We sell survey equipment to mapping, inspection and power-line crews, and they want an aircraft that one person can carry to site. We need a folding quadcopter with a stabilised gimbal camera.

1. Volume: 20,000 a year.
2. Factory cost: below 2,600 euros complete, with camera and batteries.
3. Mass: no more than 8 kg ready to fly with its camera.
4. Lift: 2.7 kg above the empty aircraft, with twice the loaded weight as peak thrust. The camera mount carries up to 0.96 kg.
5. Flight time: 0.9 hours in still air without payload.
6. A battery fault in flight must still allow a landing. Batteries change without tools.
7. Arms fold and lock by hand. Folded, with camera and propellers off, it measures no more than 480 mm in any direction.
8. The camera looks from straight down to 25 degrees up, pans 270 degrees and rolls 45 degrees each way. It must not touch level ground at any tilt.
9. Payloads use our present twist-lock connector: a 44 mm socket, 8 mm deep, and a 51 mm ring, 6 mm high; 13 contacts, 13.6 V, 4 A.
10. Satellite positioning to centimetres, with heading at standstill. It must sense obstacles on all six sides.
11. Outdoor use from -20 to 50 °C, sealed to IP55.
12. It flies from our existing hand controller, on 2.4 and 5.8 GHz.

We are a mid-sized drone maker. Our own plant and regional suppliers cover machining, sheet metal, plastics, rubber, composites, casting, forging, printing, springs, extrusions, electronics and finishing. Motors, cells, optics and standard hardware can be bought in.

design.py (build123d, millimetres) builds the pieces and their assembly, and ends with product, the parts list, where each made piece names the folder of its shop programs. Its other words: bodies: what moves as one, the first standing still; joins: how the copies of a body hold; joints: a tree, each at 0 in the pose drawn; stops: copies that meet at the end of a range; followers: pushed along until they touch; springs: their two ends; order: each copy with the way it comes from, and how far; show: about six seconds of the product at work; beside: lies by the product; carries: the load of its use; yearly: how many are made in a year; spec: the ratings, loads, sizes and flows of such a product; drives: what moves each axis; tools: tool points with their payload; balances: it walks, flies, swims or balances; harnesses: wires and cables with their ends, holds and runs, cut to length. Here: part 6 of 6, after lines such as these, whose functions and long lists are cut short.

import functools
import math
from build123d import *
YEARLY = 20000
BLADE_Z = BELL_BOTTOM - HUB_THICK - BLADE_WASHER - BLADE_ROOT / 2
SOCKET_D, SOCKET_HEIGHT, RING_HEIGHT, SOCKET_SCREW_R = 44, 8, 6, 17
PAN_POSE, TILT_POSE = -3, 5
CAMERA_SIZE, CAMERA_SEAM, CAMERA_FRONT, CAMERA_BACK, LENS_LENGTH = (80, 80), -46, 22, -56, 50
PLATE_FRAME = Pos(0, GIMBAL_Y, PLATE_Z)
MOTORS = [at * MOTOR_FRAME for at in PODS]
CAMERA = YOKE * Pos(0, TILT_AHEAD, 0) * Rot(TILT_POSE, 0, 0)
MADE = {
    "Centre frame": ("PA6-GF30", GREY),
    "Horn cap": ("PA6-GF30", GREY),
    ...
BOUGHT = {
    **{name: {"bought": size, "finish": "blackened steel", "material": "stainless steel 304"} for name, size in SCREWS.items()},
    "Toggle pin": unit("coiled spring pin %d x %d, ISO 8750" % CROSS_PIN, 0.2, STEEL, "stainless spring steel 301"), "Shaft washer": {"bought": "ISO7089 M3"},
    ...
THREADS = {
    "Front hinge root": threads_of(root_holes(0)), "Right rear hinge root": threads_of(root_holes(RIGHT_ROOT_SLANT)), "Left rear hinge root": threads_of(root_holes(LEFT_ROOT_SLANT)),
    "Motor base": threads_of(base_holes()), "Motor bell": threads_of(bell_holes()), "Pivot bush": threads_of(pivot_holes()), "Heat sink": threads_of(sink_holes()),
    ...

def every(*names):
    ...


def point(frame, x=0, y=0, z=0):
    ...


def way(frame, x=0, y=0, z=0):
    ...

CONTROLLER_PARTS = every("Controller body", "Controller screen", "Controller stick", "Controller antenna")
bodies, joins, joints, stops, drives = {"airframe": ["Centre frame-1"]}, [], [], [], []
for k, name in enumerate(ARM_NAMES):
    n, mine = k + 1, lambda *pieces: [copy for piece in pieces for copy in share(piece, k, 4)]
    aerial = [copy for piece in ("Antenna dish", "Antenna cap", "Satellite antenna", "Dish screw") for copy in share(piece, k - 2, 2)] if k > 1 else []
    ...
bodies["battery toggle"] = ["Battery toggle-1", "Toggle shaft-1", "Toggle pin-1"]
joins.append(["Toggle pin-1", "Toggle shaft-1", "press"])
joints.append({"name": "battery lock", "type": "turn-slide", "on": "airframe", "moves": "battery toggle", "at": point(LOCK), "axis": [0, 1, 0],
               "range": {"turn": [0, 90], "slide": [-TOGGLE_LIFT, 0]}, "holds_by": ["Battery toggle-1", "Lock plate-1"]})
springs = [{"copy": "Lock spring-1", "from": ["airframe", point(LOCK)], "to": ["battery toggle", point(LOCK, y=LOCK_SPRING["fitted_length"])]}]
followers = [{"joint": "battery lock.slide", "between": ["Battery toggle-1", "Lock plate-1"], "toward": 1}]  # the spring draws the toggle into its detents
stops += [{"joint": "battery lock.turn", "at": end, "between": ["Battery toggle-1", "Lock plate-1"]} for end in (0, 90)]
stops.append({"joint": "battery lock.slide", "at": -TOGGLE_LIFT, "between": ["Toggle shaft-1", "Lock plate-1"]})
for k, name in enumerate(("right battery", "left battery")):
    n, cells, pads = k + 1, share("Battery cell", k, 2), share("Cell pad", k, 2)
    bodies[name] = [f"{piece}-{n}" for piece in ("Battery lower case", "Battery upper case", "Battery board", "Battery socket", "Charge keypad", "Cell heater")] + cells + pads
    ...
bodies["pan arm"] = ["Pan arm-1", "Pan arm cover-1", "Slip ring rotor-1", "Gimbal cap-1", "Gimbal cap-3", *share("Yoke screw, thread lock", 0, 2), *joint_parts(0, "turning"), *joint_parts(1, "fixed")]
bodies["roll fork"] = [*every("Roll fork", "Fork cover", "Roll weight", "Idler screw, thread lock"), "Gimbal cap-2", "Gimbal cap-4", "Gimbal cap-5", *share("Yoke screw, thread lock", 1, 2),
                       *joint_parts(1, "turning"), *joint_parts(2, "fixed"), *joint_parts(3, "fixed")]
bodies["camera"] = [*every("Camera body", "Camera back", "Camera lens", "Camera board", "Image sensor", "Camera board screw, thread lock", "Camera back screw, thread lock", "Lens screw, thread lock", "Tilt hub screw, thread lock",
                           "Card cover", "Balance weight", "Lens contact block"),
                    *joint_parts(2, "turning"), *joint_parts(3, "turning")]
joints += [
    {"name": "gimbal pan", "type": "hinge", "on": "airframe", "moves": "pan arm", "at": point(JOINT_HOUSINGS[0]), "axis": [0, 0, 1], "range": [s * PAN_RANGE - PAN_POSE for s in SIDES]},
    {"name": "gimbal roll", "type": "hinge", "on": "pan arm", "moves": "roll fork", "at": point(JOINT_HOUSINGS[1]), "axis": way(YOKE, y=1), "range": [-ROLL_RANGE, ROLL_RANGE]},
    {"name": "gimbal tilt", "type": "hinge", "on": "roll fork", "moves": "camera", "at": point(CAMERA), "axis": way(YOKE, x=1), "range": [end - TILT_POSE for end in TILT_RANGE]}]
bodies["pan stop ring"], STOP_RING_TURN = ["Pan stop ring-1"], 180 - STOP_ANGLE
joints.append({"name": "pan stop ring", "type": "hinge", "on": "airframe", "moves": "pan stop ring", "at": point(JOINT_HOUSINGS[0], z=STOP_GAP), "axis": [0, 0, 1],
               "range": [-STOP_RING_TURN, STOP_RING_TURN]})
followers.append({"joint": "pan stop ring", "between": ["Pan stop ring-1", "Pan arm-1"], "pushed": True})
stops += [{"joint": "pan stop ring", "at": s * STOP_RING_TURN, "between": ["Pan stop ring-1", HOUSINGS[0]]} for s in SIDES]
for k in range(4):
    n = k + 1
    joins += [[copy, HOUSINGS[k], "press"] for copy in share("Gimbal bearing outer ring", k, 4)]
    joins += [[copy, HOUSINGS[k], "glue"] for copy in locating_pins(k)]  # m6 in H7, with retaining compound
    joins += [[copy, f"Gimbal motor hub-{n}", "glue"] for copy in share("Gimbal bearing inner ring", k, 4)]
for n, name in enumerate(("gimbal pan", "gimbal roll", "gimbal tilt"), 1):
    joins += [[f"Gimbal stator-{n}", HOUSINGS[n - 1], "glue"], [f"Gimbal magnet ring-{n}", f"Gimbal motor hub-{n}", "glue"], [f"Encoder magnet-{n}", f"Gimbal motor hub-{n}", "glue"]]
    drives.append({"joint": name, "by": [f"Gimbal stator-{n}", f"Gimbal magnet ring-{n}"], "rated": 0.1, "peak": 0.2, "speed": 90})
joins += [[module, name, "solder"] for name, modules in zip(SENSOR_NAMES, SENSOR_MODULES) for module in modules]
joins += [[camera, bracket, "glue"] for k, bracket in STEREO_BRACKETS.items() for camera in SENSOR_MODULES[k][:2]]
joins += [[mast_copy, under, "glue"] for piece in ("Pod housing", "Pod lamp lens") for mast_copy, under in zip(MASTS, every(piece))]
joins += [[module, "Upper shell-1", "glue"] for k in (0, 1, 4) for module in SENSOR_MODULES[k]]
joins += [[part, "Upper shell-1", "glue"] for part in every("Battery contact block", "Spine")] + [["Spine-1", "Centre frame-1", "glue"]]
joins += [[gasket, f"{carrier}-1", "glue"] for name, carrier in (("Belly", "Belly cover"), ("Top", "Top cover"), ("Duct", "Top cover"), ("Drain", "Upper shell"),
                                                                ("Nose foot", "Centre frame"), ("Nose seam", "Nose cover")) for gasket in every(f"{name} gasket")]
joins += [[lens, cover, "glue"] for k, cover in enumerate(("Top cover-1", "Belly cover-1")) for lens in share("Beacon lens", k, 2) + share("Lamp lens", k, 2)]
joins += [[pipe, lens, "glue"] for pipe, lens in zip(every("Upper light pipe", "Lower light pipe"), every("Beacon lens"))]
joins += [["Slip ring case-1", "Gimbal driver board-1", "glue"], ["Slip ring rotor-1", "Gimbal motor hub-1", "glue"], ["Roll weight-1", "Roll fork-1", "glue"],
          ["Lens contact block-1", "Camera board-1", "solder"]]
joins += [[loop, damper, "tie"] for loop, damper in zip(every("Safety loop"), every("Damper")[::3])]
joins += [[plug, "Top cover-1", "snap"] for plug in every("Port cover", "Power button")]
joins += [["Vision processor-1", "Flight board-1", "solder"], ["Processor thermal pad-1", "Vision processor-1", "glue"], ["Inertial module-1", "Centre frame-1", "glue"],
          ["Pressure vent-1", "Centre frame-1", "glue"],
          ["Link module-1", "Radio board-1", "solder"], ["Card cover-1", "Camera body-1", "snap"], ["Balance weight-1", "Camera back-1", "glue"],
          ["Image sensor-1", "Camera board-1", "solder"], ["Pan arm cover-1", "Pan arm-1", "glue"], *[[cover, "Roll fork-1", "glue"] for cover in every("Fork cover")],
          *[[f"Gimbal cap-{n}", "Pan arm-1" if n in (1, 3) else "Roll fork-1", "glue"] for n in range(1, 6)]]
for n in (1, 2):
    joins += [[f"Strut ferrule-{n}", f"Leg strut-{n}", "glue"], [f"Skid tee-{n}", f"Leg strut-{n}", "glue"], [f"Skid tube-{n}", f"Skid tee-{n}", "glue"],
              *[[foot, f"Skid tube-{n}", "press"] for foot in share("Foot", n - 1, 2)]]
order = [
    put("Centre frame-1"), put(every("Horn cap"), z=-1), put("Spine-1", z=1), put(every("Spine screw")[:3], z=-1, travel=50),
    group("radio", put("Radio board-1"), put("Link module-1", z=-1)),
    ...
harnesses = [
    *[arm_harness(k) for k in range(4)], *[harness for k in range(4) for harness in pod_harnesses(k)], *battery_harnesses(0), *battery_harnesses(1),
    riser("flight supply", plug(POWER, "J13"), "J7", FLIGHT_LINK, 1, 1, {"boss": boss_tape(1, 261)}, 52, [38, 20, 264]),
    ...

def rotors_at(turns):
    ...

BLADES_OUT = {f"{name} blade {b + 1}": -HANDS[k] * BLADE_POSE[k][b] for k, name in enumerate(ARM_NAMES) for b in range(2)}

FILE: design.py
product = {
    "name": "Folding industrial quadcopter drone with gimbal camera",
    "yearly": YEARLY,
    "pieces": {**{name: {"folder": name.lower().replace(" ", "_"), "material": material, "finish": finish, **({"threads": THREADS[name]} if name in THREADS else {})}
                  for name, (material, finish) in MADE.items()}, **BOUGHT},
    "bodies": bodies, "joins": joins, "joints": joints, "stops": stops, "followers": followers, "springs": springs, "drives": drives,
    # The aircraft lifts 2.7 kg in all, and its one mount 960 g. The camera is itself the payload, and lifts nothing
    "tools": [{"on": "Camera lens-1", "at": point(CAMERA, y=CAMERA_FRONT + LENS_LENGTH - 9), "payload_kg": 0},
              {"on": "Payload socket-1", "at": point(PLATE_FRAME, z=-SOCKET_HEIGHT), "payload_kg": 0.96}],
    "carries": [{"on": ["Payload socket-1"], "newtons": 9.4}],
    "balances": True,
    "beside": CONTROLLER_PARTS,
    "harnesses": harnesses,
    "order": order,
    "show": [{"move": {**rotors_at(1), **BLADES_OUT, "gimbal tilt": -TILT_POSE}, "seconds": 1, "light": True},
             {"move": {**rotors_at(4), "gimbal pan": 170, "gimbal tilt": -45}, "seconds": 1.5, "steady": True},
             {"move": {**rotors_at(8), "gimbal pan": -160, "gimbal roll": 30}, "seconds": 2, "steady": True},
             {"move": {**rotors_at(10), "gimbal pan": 0, "gimbal roll": -30, "gimbal tilt": -90 - TILT_POSE}, "seconds": 1, "steady": True},
             {"move": {**rotors_at(11), "gimbal roll": 0, "gimbal tilt": 0}, "seconds": 1}],
    # 6,470 g of aircraft with batteries and 800 g of gimbal camera, without the hand controller
    "spec": {"grams": 7270, "volts": 44.76, "watts": 570, "ip": 55, "run_hours": 0.9, "use": "outdoor", "celsius": [-20, 50], "hot": {heater: 35 for heater in every("Cell heater")},
             "loads": [{"on": hub, "newtons": 45, "way": way(at, z=1), "at": point(at, z=BLADE_Z)} for hub, at in zip(every("Propeller hub"), MOTORS)]},
}
